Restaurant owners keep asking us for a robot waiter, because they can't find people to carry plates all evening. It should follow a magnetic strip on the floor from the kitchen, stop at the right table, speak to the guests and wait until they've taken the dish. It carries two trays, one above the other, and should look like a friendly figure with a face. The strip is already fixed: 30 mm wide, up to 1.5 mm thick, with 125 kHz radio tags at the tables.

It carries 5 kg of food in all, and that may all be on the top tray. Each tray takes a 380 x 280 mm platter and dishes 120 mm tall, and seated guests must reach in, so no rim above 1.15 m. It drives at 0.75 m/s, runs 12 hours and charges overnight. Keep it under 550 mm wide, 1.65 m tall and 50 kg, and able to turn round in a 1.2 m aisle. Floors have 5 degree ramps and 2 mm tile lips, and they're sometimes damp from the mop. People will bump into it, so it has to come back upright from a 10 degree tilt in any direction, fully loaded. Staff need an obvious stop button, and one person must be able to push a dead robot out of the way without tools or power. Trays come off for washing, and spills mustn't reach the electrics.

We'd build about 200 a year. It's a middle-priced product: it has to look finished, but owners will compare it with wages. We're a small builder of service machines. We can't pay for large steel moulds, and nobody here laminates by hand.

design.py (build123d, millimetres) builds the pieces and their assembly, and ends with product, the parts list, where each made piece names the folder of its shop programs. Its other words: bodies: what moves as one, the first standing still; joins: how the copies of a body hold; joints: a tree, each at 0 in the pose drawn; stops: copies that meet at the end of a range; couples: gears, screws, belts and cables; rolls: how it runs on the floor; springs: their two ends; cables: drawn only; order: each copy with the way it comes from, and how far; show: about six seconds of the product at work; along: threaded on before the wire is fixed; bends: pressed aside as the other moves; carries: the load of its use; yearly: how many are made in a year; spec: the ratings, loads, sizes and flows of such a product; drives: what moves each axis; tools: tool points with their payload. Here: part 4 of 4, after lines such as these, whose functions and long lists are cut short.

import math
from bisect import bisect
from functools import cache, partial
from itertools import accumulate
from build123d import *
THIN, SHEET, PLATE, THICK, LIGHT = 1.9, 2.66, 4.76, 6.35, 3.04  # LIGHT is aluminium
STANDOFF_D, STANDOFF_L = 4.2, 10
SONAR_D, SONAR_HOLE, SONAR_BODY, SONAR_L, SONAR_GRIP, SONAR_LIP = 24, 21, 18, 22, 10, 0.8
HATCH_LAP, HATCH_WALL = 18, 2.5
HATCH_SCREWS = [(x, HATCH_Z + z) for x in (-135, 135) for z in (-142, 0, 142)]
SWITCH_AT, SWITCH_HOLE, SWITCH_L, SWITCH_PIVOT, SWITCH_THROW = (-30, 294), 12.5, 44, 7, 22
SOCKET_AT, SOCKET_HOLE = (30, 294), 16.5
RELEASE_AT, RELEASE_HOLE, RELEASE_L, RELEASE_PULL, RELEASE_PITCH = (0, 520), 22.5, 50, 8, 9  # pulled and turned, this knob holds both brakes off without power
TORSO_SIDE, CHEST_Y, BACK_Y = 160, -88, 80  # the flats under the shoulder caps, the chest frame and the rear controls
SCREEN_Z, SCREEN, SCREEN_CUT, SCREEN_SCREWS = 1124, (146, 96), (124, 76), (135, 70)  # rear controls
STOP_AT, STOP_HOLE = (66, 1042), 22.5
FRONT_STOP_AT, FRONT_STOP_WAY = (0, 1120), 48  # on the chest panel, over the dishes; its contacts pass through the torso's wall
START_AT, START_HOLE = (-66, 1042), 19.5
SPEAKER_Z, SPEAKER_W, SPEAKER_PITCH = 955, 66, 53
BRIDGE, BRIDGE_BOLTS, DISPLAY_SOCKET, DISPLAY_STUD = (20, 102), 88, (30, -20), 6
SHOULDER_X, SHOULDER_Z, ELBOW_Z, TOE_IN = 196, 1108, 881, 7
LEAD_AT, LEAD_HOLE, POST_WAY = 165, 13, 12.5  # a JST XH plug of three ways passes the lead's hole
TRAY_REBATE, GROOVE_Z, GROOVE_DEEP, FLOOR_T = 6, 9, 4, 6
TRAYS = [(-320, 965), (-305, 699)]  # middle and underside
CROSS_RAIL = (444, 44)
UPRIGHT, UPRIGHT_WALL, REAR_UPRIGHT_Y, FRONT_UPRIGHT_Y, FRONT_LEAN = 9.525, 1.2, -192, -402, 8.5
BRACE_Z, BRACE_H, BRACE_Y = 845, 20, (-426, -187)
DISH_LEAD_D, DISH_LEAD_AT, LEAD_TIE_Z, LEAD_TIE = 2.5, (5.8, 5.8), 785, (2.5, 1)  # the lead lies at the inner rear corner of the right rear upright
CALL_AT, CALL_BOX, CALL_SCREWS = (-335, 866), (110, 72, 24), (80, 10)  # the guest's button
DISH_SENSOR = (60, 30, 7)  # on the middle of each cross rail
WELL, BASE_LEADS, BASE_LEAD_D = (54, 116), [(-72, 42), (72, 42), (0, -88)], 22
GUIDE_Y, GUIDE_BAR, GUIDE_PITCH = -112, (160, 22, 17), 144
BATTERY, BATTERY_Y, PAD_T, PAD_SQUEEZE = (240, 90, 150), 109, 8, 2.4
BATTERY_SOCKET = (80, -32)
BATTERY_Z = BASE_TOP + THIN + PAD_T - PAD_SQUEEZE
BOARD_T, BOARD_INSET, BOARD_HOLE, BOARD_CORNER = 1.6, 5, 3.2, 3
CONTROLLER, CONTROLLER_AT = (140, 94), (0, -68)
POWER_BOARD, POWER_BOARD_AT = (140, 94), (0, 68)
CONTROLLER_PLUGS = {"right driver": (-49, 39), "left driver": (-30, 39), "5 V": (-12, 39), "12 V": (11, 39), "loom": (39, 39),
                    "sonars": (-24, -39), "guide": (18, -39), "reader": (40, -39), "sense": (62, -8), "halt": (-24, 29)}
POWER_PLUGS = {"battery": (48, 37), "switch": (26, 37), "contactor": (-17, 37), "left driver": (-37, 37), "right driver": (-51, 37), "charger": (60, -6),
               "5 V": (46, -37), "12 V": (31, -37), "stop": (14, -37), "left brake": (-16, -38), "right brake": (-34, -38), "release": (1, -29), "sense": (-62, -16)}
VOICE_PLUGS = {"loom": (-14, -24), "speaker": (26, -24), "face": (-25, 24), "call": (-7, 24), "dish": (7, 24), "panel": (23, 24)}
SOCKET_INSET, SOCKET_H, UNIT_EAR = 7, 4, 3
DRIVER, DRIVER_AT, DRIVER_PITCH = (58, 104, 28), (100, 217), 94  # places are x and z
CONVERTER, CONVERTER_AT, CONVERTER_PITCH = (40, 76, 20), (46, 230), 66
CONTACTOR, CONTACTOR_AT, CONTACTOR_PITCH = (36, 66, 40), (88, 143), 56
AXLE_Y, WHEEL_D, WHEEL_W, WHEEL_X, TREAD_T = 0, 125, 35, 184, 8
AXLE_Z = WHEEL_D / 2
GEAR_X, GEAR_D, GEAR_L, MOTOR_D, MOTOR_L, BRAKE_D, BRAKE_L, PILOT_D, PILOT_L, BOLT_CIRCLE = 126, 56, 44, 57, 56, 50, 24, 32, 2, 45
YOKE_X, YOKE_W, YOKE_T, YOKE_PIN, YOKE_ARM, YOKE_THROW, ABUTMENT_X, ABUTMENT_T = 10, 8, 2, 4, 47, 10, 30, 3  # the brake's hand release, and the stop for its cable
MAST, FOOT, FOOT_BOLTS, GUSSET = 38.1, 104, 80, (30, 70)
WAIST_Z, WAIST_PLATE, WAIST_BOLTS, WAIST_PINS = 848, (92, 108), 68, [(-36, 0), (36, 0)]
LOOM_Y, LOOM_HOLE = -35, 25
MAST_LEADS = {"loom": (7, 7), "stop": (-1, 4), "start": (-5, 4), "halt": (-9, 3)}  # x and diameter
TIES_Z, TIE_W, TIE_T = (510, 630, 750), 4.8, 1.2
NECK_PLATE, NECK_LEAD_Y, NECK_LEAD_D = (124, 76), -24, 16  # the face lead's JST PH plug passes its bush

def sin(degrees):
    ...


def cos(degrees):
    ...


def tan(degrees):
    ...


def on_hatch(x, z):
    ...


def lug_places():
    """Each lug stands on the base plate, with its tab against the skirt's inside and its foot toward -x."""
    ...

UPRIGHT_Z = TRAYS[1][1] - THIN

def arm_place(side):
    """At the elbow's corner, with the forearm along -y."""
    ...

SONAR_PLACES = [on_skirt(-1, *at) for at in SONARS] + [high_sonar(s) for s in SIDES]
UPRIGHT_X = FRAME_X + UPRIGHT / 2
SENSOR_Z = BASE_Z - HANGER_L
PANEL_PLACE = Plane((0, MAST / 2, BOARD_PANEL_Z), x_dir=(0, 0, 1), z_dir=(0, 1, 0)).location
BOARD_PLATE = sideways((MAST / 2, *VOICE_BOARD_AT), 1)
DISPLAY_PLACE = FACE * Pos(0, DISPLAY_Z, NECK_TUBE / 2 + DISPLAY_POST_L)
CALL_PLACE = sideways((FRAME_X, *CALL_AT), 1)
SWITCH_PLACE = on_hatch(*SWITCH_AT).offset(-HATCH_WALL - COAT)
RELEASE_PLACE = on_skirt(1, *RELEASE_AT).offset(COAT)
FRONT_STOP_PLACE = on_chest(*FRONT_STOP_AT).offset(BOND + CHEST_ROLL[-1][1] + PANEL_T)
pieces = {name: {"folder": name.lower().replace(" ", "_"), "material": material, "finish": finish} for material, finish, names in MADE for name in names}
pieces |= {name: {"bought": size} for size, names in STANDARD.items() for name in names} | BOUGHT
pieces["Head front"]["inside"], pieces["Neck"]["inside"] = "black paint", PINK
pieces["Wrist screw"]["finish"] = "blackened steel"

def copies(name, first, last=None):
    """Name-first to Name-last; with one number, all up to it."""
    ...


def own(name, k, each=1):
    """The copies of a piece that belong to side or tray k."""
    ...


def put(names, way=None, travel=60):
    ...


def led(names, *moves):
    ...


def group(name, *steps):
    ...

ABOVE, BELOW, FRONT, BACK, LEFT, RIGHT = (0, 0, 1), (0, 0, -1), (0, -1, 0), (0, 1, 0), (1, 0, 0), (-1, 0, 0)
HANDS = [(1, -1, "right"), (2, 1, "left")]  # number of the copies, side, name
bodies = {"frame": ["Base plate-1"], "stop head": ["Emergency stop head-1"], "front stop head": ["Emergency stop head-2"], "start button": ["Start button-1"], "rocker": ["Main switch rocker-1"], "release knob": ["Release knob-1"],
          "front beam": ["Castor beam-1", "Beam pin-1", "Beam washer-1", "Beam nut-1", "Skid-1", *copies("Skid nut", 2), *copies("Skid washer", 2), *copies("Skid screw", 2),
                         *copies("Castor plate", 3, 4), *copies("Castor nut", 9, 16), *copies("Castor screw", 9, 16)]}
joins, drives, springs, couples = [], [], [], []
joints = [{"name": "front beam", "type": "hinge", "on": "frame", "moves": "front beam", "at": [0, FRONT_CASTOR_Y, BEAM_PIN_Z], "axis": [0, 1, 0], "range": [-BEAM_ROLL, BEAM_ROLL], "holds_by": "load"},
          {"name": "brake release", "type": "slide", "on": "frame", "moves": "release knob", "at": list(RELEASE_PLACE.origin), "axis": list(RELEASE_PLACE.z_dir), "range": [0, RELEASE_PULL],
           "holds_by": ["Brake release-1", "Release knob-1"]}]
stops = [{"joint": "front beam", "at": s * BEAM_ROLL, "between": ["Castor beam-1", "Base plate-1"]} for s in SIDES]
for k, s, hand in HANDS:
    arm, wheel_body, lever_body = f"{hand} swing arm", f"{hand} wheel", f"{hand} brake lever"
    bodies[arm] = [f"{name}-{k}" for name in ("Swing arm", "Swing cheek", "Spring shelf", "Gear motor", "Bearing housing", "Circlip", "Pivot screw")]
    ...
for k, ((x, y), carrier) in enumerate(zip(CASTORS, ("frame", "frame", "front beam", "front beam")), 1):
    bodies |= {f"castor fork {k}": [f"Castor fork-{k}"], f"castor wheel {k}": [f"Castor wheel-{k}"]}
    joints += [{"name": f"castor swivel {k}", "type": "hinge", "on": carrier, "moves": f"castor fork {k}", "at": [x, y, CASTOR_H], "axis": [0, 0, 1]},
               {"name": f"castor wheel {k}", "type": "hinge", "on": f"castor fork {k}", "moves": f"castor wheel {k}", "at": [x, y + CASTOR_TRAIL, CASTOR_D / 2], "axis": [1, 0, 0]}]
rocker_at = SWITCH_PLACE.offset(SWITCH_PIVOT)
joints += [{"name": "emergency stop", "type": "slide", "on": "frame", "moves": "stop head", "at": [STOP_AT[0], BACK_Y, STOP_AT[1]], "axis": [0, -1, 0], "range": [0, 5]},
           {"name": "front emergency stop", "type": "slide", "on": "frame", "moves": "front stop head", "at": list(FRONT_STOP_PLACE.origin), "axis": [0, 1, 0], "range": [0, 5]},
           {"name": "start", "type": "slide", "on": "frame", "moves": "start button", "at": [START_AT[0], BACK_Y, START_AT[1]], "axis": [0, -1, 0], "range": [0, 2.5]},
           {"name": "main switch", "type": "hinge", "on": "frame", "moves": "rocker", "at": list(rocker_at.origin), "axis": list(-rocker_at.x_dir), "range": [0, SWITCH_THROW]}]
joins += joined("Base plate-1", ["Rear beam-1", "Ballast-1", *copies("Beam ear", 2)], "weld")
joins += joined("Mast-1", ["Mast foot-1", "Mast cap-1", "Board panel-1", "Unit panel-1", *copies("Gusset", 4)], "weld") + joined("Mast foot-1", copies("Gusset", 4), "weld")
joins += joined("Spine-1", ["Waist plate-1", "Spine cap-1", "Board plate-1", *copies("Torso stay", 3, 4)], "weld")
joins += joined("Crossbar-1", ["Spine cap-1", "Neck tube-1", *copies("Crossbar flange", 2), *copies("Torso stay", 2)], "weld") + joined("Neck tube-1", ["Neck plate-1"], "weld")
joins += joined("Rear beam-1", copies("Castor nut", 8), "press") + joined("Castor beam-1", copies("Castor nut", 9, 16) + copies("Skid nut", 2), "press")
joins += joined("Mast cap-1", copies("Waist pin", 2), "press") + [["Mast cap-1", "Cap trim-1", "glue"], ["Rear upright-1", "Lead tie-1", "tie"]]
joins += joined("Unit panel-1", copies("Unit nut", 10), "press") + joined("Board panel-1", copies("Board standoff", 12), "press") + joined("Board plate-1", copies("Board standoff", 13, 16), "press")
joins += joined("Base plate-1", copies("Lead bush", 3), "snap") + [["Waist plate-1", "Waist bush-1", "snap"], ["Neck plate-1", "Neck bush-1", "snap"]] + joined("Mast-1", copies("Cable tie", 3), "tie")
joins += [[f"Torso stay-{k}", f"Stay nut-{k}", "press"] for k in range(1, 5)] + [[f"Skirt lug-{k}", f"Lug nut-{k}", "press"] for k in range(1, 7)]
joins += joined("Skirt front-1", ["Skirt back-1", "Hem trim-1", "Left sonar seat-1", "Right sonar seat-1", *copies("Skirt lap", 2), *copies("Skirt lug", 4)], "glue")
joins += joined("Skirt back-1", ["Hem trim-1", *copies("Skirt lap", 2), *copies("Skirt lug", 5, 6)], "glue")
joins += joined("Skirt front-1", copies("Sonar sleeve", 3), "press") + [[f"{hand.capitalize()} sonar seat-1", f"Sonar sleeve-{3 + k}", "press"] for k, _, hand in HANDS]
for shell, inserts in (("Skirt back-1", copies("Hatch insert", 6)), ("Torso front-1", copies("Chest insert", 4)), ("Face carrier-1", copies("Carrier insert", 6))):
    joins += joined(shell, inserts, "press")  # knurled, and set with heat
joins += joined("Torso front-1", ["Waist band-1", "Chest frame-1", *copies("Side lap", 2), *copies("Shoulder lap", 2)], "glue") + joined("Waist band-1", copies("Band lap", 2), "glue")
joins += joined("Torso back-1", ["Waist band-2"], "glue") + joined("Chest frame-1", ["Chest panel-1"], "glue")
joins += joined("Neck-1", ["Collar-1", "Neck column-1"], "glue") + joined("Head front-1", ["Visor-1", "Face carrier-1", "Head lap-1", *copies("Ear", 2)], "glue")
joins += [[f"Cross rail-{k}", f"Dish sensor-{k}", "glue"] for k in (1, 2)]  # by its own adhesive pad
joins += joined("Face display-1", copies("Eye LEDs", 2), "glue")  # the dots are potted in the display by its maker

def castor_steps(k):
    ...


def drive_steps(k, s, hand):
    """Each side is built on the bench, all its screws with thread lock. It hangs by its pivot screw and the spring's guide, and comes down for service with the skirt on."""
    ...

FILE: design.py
def arm_steps(k, s, hand):
    across = (cos(TOE_IN), -s * sin(TOE_IN), 0)
    rearward = (s * sin(TOE_IN), cos(TOE_IN), 0)
    return [
        group(f"{hand} palm", put(f"Forearm bottom-{k}"), put(own("Forearm lap", k, 2), ABOVE)),
        group(f"{hand} arm", put(f"Arm core-{k}"), put(f"Arm flange-{k}", (-s, 0, 0)), put(own("Wrist post", k, 2), ABOVE), put(own("Arm ring", k, 3)[:2], rearward), put(f"Arm ring-{3 * k}", BELOW),
              put(f"Upper arm-{k}", ABOVE, 220), put(f"Shoulder cap-{k}", ABOVE, 120), put(own("Arm pin", k, 2), (-s, 0, 0), 30),
              put(f"@{hand} palm", BELOW), led(f"Forearm top-{k}", (0, 0, 24), [-60 * v for v in rearward], (0, 0, 300)),
              put(f"Elbow-{2 * k - 1}", [-v for v in across]), put(f"Elbow-{2 * k}", across)),
        put(f"@{hand} arm", (s, 0, 0)), put(own("Arm bolt", k, 4), (-s, 0, 0), 30)]


def carrier_steps(k, s, hand):
    inward = (-s, 0, 0)
    fittings = [put("Call button-1", LEFT), put(copies("Call button screw", 2), RIGHT, 30)] if s > 0 else []
    return [
        group(f"{hand} side frame", put(f"Rear upright-{k}"), put(own("Tray rail", k, 2), inward), put(f"Front upright-{k}", (s, 0, 0)), put(f"Brace-{k}", inward),
              put(f"{hand.capitalize()} wrist bracket-1", inward), put(f"Wrist rib-{k}", BELOW), *fittings),
        put(f"@{hand} side frame", (s, 0, 0), 120), put(own("Wrist screw", k, 2), ABOVE, 30)]


def tray_steps(k):
    return [
        group(f"cross rail {k}", put(f"Cross rail-{k}"), put(own("Rail nut", k, 4), BELOW), put(f"Dish sensor-{k}", ABOVE)),
        led(f"@cross rail {k}", (0, 0, -10), (0, -260, 0)), put(own("Rail screw", k, 4), ABOVE, 30),
        group(f"tray {k}", put(f"Tray side-{2 * k - 1}"), put(own("Tray end", k, 2), BACK), put(f"Tray floor-{k}", BACK, 360), put(f"Tray side-{2 * k}", BACK), put(own("Tray batten", k, 2), BELOW)),
        led(f"@tray {k}", (0, 0, 8), (0, -380, 0))]


def square_to(planes, name, way=1):
    return [put(f"{name}-{k}", plane.z_dir * way, 40) for k, plane in enumerate(planes, 1)]


lug_ways = [(place * Pos(-1, 0, 0)).position - place.position for place in lug_places()]
socket_way = on_hatch(*SOCKET_AT).z_dir
order = [
    put("Base plate-1"), put("Ballast-1", BELOW),
    group("rear beam", put("Rear beam-1"), put(copies("Castor nut", 8), ABOVE)), put("@rear beam", BELOW), put(copies("Beam ear", 2), BELOW),
    put("Beam bush-1", FRONT), put("Beam bush-2", BACK), *castor_steps(1), *castor_steps(2),
    group("beam", put("Castor beam-1"), put(copies("Castor nut", 9, 16), ABOVE), put(copies("Skid nut", 2), BACK, 20), *castor_steps(3), *castor_steps(4),
          put("Skid-1", FRONT), put(copies("Skid washer", 2), FRONT), put(copies("Skid screw", 2), FRONT)),
    put("@beam", BELOW), put("Beam pin-1", FRONT, 110), put("Beam washer-1", BACK), put("Beam nut-1", BACK),
    put(copies("Side skid", 2), BELOW), put(copies("Side skid screw", 2), ABOVE),
    *[step for hand in HANDS for step in drive_steps(*hand)],
    put(copies("Lead bush", 3), ABOVE), put(copies("Sensor hanger", 4), BELOW, 100), put(copies("Hanger screw", 4), ABOVE), put(["Guide sensor-1", "Card reader-1"], BELOW), put(copies("Sensor screw", 4), BELOW),
    group("unit panel", put("Unit panel-1"), put(copies("Unit nut", 10), FRONT)),
    group("mast", put("Mast foot-1"), put("Mast-1", ABOVE), put(copies("Gusset", 4), ABOVE, 780), put("Mast cap-1", ABOVE), put("Board panel-1", BACK), put("@unit panel", FRONT),
          put(copies("Board standoff", 12), FRONT, 15), put(copies("Waist pin", 2), ABOVE), {"put": ["Cap trim-1"], "in_place": "wound"}),
    put("@mast", ABOVE), put(copies("Foot bolt", 4), ABOVE), put(["Controller board-1", "Power board-1"], BACK, 80), put(copies("Board screw", 12), BACK),
    put([*copies("Motor driver", 2), "Converter 12 V-1", "Converter 5 V-1", "Contactor-1"], BACK), put(copies("Unit screw", 10), BACK), {"put": copies("Cable tie", 3), "in_place": "tied"},
    put("Battery cradle-1", ABOVE), put(copies("Battery screw", 2), ABOVE), put("Battery pad-1", ABOVE), led("Battery-1", (0, 0, 16), (0, 150, 0)),
    led("Battery strap-1", (0, 0, 5), (0, 120, 0)), put(copies("Battery screw", 3, 4), ABOVE),
    # The lugs are bonded while screwed to a jig with the base plate's holes, which holds the skirt by its hem and its top
    group("skirt", put("Skirt front-1"), put(["Left sonar seat-1", "Right sonar seat-1"], BACK), put("Skirt lap-1", LEFT, 20), put("Skirt lap-2", RIGHT, 20), put("Skirt back-1", BACK),
          *[step for k, way in enumerate(lug_ways, 1) for step in (group(f"lug {k}", put(f"Skirt lug-{k}"), put(f"Lug nut-{k}", ABOVE)), led(f"@lug {k}", way * 20, (0, 0, -130)))],
          put("Hem trim-1", BELOW), *[put([f"Sonar-{k}", f"Sonar sleeve-{k}"], place.z_dir, 40) for k, place in enumerate(SONAR_PLACES, 1)],
          *square_to([on_hatch(*at) for at in HATCH_SCREWS], "Hatch insert")),
    put("@skirt", ABOVE, 850), put(copies("Lug washer", 6), BELOW, 110), put(copies("Lug screw", 6), BELOW, 110),
    put(["Brake release-1", "Release knob-1"], RELEASE_PLACE.z_dir, 70), led("Release nut-1", RELEASE_PLACE.z_dir * -58, (0, 10, -90), (0, 120, 0)),
    group("upper frame", put("Waist plate-1"), put("Spine-1", ABOVE), put("Spine cap-1", ABOVE), put("Crossbar-1", ABOVE), put("Crossbar flange-1", RIGHT), put("Crossbar flange-2", LEFT),
          put("Neck tube-1", ABOVE), put("Neck plate-1", ABOVE, 240), put(copies("Torso stay", 2), ABOVE), put("Torso stay-3", RIGHT), put("Torso stay-4", LEFT), put("Board plate-1", LEFT),
          put(copies("Stay nut", 4), FRONT, 15), put(copies("Board standoff", 13, 16), RIGHT)),
    put("@upper frame", ABOVE), put("Waist bush-1", ABOVE, 30), put("Neck bush-1", BELOW, 30), put(copies("Waist bolt", 4), ABOVE, 30), put("Voice board-1", LEFT), put(copies("Board screw", 13, 16), LEFT),
    *[step for hand in HANDS for step in arm_steps(*hand)],
    group("chest", put("Torso front-1"), put("Waist band-1", BELOW), put([f"{name} lap-{k}" for name in ("Band", "Side", "Shoulder") for k in (1, 2)], BACK),
          put(copies("Chest insert", 4), FRONT), put("Chest frame-1", FRONT), put("Chest panel-1", FRONT),
          put(["Emergency stop button-2", "Emergency stop head-2"], FRONT), put("Emergency stop nut-2", BACK), put("Emergency stop contacts-2", BACK)),
    led("@chest", (0, -110, 0), (0, 0, 420)), put(copies("Torso screw", 4), BACK, 180),
    group("back", put("Torso back-1"), put("Waist band-2", BELOW), put("Touch panel-1", BACK), put(copies("Panel screw", 4), FRONT), put("Speaker-1", FRONT), put(copies("Speaker screw", 4), BACK),
          put(["Emergency stop button-1", "Emergency stop head-1"], BACK), put("Emergency stop nut-1", FRONT), put("Emergency stop contacts-1", FRONT),
          put(["Start switch-1", "Start button-1"], BACK), put("Start switch nut-1", FRONT)),
    put("@back", BACK, 120), put(copies("Torso screw", 5, 8), BACK),
    put("Neck-1", ABOVE, 240), put(copies("Neck screw", 2), ABOVE), put("Neck column-1", ABOVE, 240), put("Collar-1", ABOVE, 240),
    put("Pillar-1", BACK), put("Head stay screw-1", FRONT),
    group("eyes", put(["Face display-1", *copies("Eye LEDs", 2)]), put(copies("Display post", 4), BACK), put(copies("Display bridge", 2), BACK), put(copies("Display screw", 4), BACK)),
    group("carrier", put("Face carrier-1"), put(copies("Carrier insert", 6), FRONT)),
    group("face", put("Head front-1"), put("Visor-1", BACK, 130), put("@carrier", BACK, 80), put("Head lap-1", BELOW, 20), put("Ear-1", RIGHT), put("Ear-2", LEFT),
          put("@eyes", BACK, 80), put(copies("Bridge screw", 4), BACK)),
    put("@face", FRONT, 140), put(copies("Carrier screw", 2), BACK, 150), put("Head back-1", (0, 1, 1), 220), put("Head screw-1", BACK),
    *[step for hand in HANDS for step in carrier_steps(*hand)], {"put": ["Lead tie-1"], "in_place": "tied"}, *tray_steps(1), *tray_steps(2),
    group("hatch", put("Hatch-1"), put(["Main switch-1", "Main switch rocker-1"], -rocker_at.z_dir), put("Main switch nut-1", rocker_at.z_dir),
          put("Charge socket-1", -socket_way), put("Charge socket nut-1", socket_way)),
    put("@hatch", BACK), *square_to([on_hatch(*at) for at in HATCH_SCREWS], "Hatch screw"),
]


def lead(d, colour, *points, first_on="frame", last_on="frame", radius=None):
    """A cable along straight runs, with bends of 3.5 diameters, or of the radius, at the corners between them."""
    line = [Vector(p) for p in points]
    ways = [(b - a).normalized() for a, b in zip(line, line[1:])]
    through = []
    for corner, before, after in zip(line[1:], ways, ways[1:]):
        back = (radius or 3.5 * d) * tan(before.get_angle(after) / 2)
        through += [("frame", corner - before * back, before), ("frame", corner + after * back, after)]
    through = [(first_on, line[0], ways[0]), *through, (last_on, line[-1], ways[-1])]
    return {"d": d, "finish": f"{colour} rubber", "through": [[body, list(p), list(way)] for body, p, way in through]}


def on_panel(at, plug):
    return (PANEL_PLACE * Pos(at[0] + plug[0], at[1] + plug[1], STANDOFF_L + BOARD_T)).position


def on_controller(name):
    return on_panel(CONTROLLER_AT, CONTROLLER_PLUGS[name])


def on_power(name):
    return on_panel(POWER_BOARD_AT, POWER_PLUGS[name])


def on_voice(name, out=0):
    return (BOARD_PLATE * Pos(*VOICE_PLUGS[name], STANDOFF_L + BOARD_T + out)).position


def on_unit(size, at, pitch, side, shift, end=1):
    """A unit's upper socket, or its lower one."""
    return side * (at[0] + shift), size[2] + SOCKET_H - MAST / 2, at[1] + end * (pitch / 2 - 6 - SOCKET_INSET)


def on_driver(side, shift, end=1):
    return on_unit(DRIVER, DRIVER_AT, DRIVER_PITCH, side, shift, end)


def on_converter(side, shift):
    return on_unit(CONVERTER, CONVERTER_AT, CONVERTER_PITCH, side, shift)


def rise(plug, z):
    return plug, (*tuple(plug)[:2], z)


def behind(plane, *depths):
    return [plane.origin - plane.z_dir * depth for depth in depths]


def loop_over(start, rest, z):
    """Slack, so that a cover comes off before its plugs do."""
    return [*rise(start, z), (*tuple(rest[0])[:2], z), *rest]


def hang(plug, y, z):
    """Out of a board and down below the panel, so that drips run away from the plug."""
    return [plug, (plug.X, y, plug.Z), (plug.X, y, z)]


def to_unit(d, colour, plug, socket, y):
    """Down between mast and battery, and forward into a unit's socket."""
    return lead(d, colour, *hang(plug, 52, 300), (socket[0], y, socket[2]), socket)


def to_hatch(d, plug, x, y, plane, depth):
    """With slack, so that the hatch comes off before its plugs do."""
    back, end = behind(plane, plane.origin.Y - y, depth)
    return lead(d, "red", plug, (plug.X, y, plug.Z), (x, y, plug.Z), (x, y, back.Z), back, end)


def to_motor(k, side, shift, x, radius):
    """Through the base plate, and in a loop along the motor, which gives as the arm swings."""
    hole, y, z = BASE_LEADS[k - 1][0] + side * shift[0], BASE_LEADS[k - 1][1] + shift[1], 86
    gland = Vector(side * x, AXLE_Y, AXLE_Z) + Vector(0, y - AXLE_Y, z - AXLE_Z).normalized() * radius
    return [(hole, y, 135), (hole, y, z), (side * x, y, z), gland]


def bowden(k, side, hand):
    """Casing and wire: from the knob past the boards' hood and through the base plate to the brake's lever, which takes 10 N."""
    end = RELEASE_PLACE.shift_origin(RELEASE_PLACE.origin + Vector(side * RELEASE_PITCH / 2, 0, 0))
    x, y = BASE_LEADS[k - 1][0], AXLE_Y + YOKE_ARM
    way = [*behind(end, RELEASE_L, RELEASE_L + 52), (side * 140, y, 490), (side * 140, y, 220), (x, y, 150), (x, y, AXLE_Z)]
    return [lead(4, "black", *way, (side * (ABUTMENT_X + ABUTMENT_T), y, AXLE_Z), last_on=f"{hand} swing arm", radius=32),
            lead(1.2, "grey", *way, (side * (YOKE_X + YOKE_T / 2), y, AXLE_Z), first_on="release knob", last_on=f"{hand} brake lever", radius=32) | {"finish": "stainless steel"}]


def up_mast(name, plug):
    x, d = MAST_LEADS[name]
    return [*hang(plug, 57, 285), (plug.X, -50, 285), (plug.X, -50, 350), *[(x, -MAST / 2 - d / 2 - 0.3, z) for z in (TIES_Z[0] - 40, TIES_Z[-1] + 20)], (x, LOOM_Y, WAIST_Z - 25)]


def down_arm(side):
    """Past the shoulder flange, through the slots of the rings, and out of the top of the forearm."""
    inside = [(0, -22, SHOULDER_Z - ELBOW_Z - 15), (0, -22, 48), (0, -30, 30), (0, -48, 22), (0, -LEAD_AT, 22), (0, -LEAD_AT, 44)]
    return [(side * 130, -33, SHOULDER_Z - 15), *[(arm_place(side) * Pos(*p)).position for p in inside]]


def to_floor(name, x):
    return [*hang(on_controller(name), 50, 290), (x, -58, 290), (x, -58, 170), (x, BASE_LEADS[2][1], 135)]


def to_dish(k, *way):
    y, z = TRAYS[k - 1][0], TRAYS[k - 1][1] - THIN + DISH_SENSOR[2] / 2
    return lead(DISH_LEAD_D, "black", on_voice("dish"), on_voice("dish", 30), (60, -55, 1065), (-60, -55, 1065), *down_arm(-1), *way,
                (-140, y + CROSS_RAIL[1], z), (-90, y, z), (-DISH_SENSOR[0] / 2 - SOCKET_H, y, z))


# Rails
#   48 V: battery 48 V 12 Ah, 10 A fuse on the power board, main switch (a 10 A DC breaker); 6.2 A at most, 1.5 mm2
#   Charger, 54.6 V 2 A: socket, blocking diode, 5 A fuse, battery. A third pin tells the controller, which then does not drive
#   48 V drive: 7.5 A fuse, 30 A DC contactor, 8 A inrush limiter, to both drivers, 2.75 A each at the motors' peak torque, 1 mm2
#   48 V converters: 2 A fuse and inrush limiter, 0.4 A, 0.5 mm2
#   48 V stop loop, 1 A fuse, 0.25 A: through the brake release's contact and the first one of each emergency stop to the start button and a relay that holds itself
#     and feeds the contactor's coil and both brakes (4 W each). A stop, the main switch, a fuse or a flat battery so cut the drives and let the springs apply
#     the brakes. The release knob lifts them by hand, and keeps the drives dead while it is out
#   Halt, 5 V: the controller's enable passes the second contact of each stop on its way to the drivers' brake inputs and the transistor that lifts the brakes,
#     and is read back. At rest the controller drops it, and the brakes hold
#   12 V, 0.4 A of 3 A: converter, through the controller to guide sensor and card reader, and up the loom to the touch panel
#   5 V, 2 A of 3 A: converter, through the controller to its chips and the five sonars, and up the loom to voice player, face, call button and both dish
#     sensors, either of which pulls the same input low
#   Guide sensor: its 16 points come over RS-232, so that at a fork the controller follows the strip's left or right edge
#   Each motor: three phases and its Hall encoder in one cable from its driver; each driver: speed, direction, brake and pulses from the controller
#   Battery voltage is on XT, VH and Micro-Fit plugs, one kind for each duty; logic is on XH and PH
battery_socket = (BATTERY_SOCKET[0], BATTERY_Y + BATTERY_SOCKET[1], BATTERY_Z + BATTERY[2] + 8)
display_socket = (DISPLAY_PLACE * Pos(DISPLAY_SOCKET[0], DISPLAY_SOCKET[1] - 4, -2.5)).position
call_socket = (CALL_PLACE * Pos(CALL_SCREWS[0] / 2, CALL_BOX[1] / 2 + SOCKET_H, CALL_BOX[2] / 2)).position
release_tags = RELEASE_PLACE.shift_origin(RELEASE_PLACE.from_local_coords((0, -6)))
WRIST_LEAD_Z = ELBOW_Z + 44
cables = [
    lead(6, "red", *hang(on_power("battery"), battery_socket[1], 360), *rise(battery_socket, 305)[::-1]),
    to_hatch(6, on_power("switch"), -90, 85, SWITCH_PLACE, SWITCH_L), to_hatch(5, on_power("charger"), 115, 110, on_hatch(*SOCKET_AT), HATCH_WALL + 12),
    to_unit(6, "red", on_power("contactor"), (CONTACTOR_AT[0], CONTACTOR[2] + SOCKET_H - MAST / 2, CONTACTOR_AT[1]), 53),
    to_unit(4, "red", on_power("left driver"), on_driver(1, 10), 34), to_unit(4, "red", on_power("right driver"), on_driver(-1, -10), 42),
    to_unit(3, "red", on_power("12 V"), on_converter(-1, -7), 26), to_unit(3, "red", on_power("5 V"), on_converter(1, 7), 26),
    to_unit(3, "yellow", on_controller("12 V"), on_converter(-1, 7), 26), to_unit(3, "orange", on_controller("5 V"), on_converter(1, -7), 34),
    to_unit(4, "grey", on_controller("right driver"), on_driver(-1, 10), 34), to_unit(4, "grey", on_controller("left driver"), on_driver(1, -10), 52),
    *[cable for hand in HANDS for cable in bowden(*hand)],
    lead(3, "grey", *hang(on_power("release"), 68, 292), (130, 68, 292), (130, 68, 480), *behind(release_tags, RELEASE_L + 24, RELEASE_L + 7)),
    lead(4, "grey", *hang(on_power("sense"), 64, on_controller("sense").Z - 50), *hang(on_controller("sense"), 64, on_controller("sense").Z - 50)[::-1]),
    *[lead(5, "black", socket, (socket[0], 40, socket[2]), *to_motor(k, s, (4, 0), GEAR_X - GEAR_L - MOTOR_L + 14, MOTOR_D / 2), last_on=f"{hand} swing arm")
      for k, s, hand in HANDS for socket in [on_driver(s, 0, -1)]],
    *[lead(3, "red", *hang(on_power(f"{hand} brake"), 52, 292), (s * 70, 38, 200), *to_motor(k, s, (-2, -5), GEAR_X - GEAR_L - MOTOR_L - 3, BRAKE_D / 2),
           last_on=f"{hand} swing arm") for k, s, hand in HANDS],
    lead(4, "grey", *to_floor("guide", -3), (-3, BASE_LEADS[2][1], 84), (-3, GUIDE_Y, 62), (-3, GUIDE_Y, SENSOR_Z)),
    lead(4, "grey", *to_floor("reader", 3), (3, BASE_LEADS[2][1], SENSOR_Z)),
    *[lead(2.5, "black", *hang(on_controller("sonars"), 46, 286), (on_controller("sonars").X, -75, 286), *behind(place, SONAR_L + 30, SONAR_L)) for place in SONAR_PLACES],
    lead(7, "black", *up_mast("loom", on_controller("loom")), (MAST_LEADS["loom"][0], LOOM_Y, WAIST_Z + 36), on_voice("loom", 42) - (0, 0, 50), on_voice("loom", 42), on_voice("loom")),
    *[lead(MAST_LEADS[name][1], "grey", *up_mast(name, plug), (MAST_LEADS[name][0], LOOM_Y, z), *loop_over((x, LOOM_Y, z), [(x, 5, z), (x, BACK_Y - depth, z)], 930))
      for name, plug, x, z, depth in (("stop", on_power("stop"), STOP_AT[0] + 5, STOP_AT[1], 47), ("halt", on_controller("halt"), STOP_AT[0] - 5, STOP_AT[1], 47),
                                      ("start", on_power("stop"), *START_AT, 37))],
    # Four cores put the front stop's two contacts in series with those of the rear one
    lead(4, "grey", *behind(FRONT_STOP_PLACE, 47, 63), *loop_over((STOP_AT[0], FRONT_STOP_PLACE.origin.Y + 63, FRONT_STOP_AT[1]),
                                                                  [(STOP_AT[0], 5, STOP_AT[1]), (STOP_AT[0], BACK_Y - 47, STOP_AT[1])], 945)),
    lead(3, "black", on_voice("speaker"), on_voice("speaker", 48), *loop_over((78, 45, on_voice("speaker").Z), [(45, 55, SPEAKER_Z), (22.5, 55, SPEAKER_Z)], 988)),
    lead(4, "grey", on_voice("panel"), on_voice("panel", 18), (45, 24, 1075), *rise((100, 36, 1075), SCREEN_Z - 14), (40, 36, SCREEN_Z - 14), (40, BACK_Y - 24, SCREEN_Z - 14)),
    lead(5, "black", on_voice("face"), on_voice("face", 22), (52, -42, 1070), (0, NECK_LEAD_Y, 1175), (0, NECK_LEAD_Y, 1262), *rise(display_socket, 1305)[::-1]),
    lead(2.5, "black", on_voice("call"), on_voice("call", 50), *down_arm(1), (call_socket.X, -240, WRIST_LEAD_Z), *rise(call_socket, WRIST_LEAD_Z)[::-1]),
    to_dish(1, (-170, TRAYS[0][0] + 70, WRIST_LEAD_Z + 20)),
    to_dish(2, *[(DISH_LEAD_AT[0] - UPRIGHT_X, REAR_UPRIGHT_Y + y, z) for y, z in ((9, WRIST_LEAD_Z), (9, BRACE_Z - BRACE_H), (DISH_LEAD_AT[1], LEAD_TIE_Z + 12), (DISH_LEAD_AT[1], LEAD_TIE_Z - 12))],
            *[(-UPRIGHT_X, REAR_UPRIGHT_Y + 9, z) for z in (LEAD_TIE_Z - 40, UPRIGHT_Z - 6)], (-170, TRAYS[1][0] + 70, UPRIGHT_Z - 6)),
]

product = {
    "name": "Tray-carrying restaurant waiter robot",
    "yearly": 200,
    "pieces": pieces, "bodies": bodies, "joins": joins, "joints": joints, "stops": stops, "drives": drives, "springs": springs, "couples": couples,
    "bends": [[f"Buffer-{k}", f"Spring shelf-{k}"] for k in (1, 2)],
    "rolls": {"along": [0, -1, 0], "wheels": [[f"{hand} wheel", f"Wheel tread-{k}"] for k, _, hand in HANDS] + [[f"castor wheel {k}", f"Castor wheel-{k}"] for k in range(1, 5)]},
    "tools": [{"on": "Tray floor-1", "at": [0, TRAYS[0][0], TRAYS[0][1] + GROOVE_Z + FLOOR_T], "payload_kg": 5}],
    "carries": [{"on": copies("Tray floor", 2), "newtons": 50}],
    "cables": cables,
    "order": order,
    "show": [{"move": {"start": 2.5}, "seconds": 0.3}, {"move": {"start": 0}, "light": True, "seconds": 0.5}, {"move": {"roll": 800}, "seconds": 2.2},
             {"move": {f"castor swivel {k}": 180 for k in range(1, 5)}, "seconds": 0.8}, {"move": {"roll": 0}, "seconds": 2.2}],
    "spec": {"size": [498, 680, 1480], "grams": 41000, "volts": 48, "watts": 45, "run_hours": 12},
}
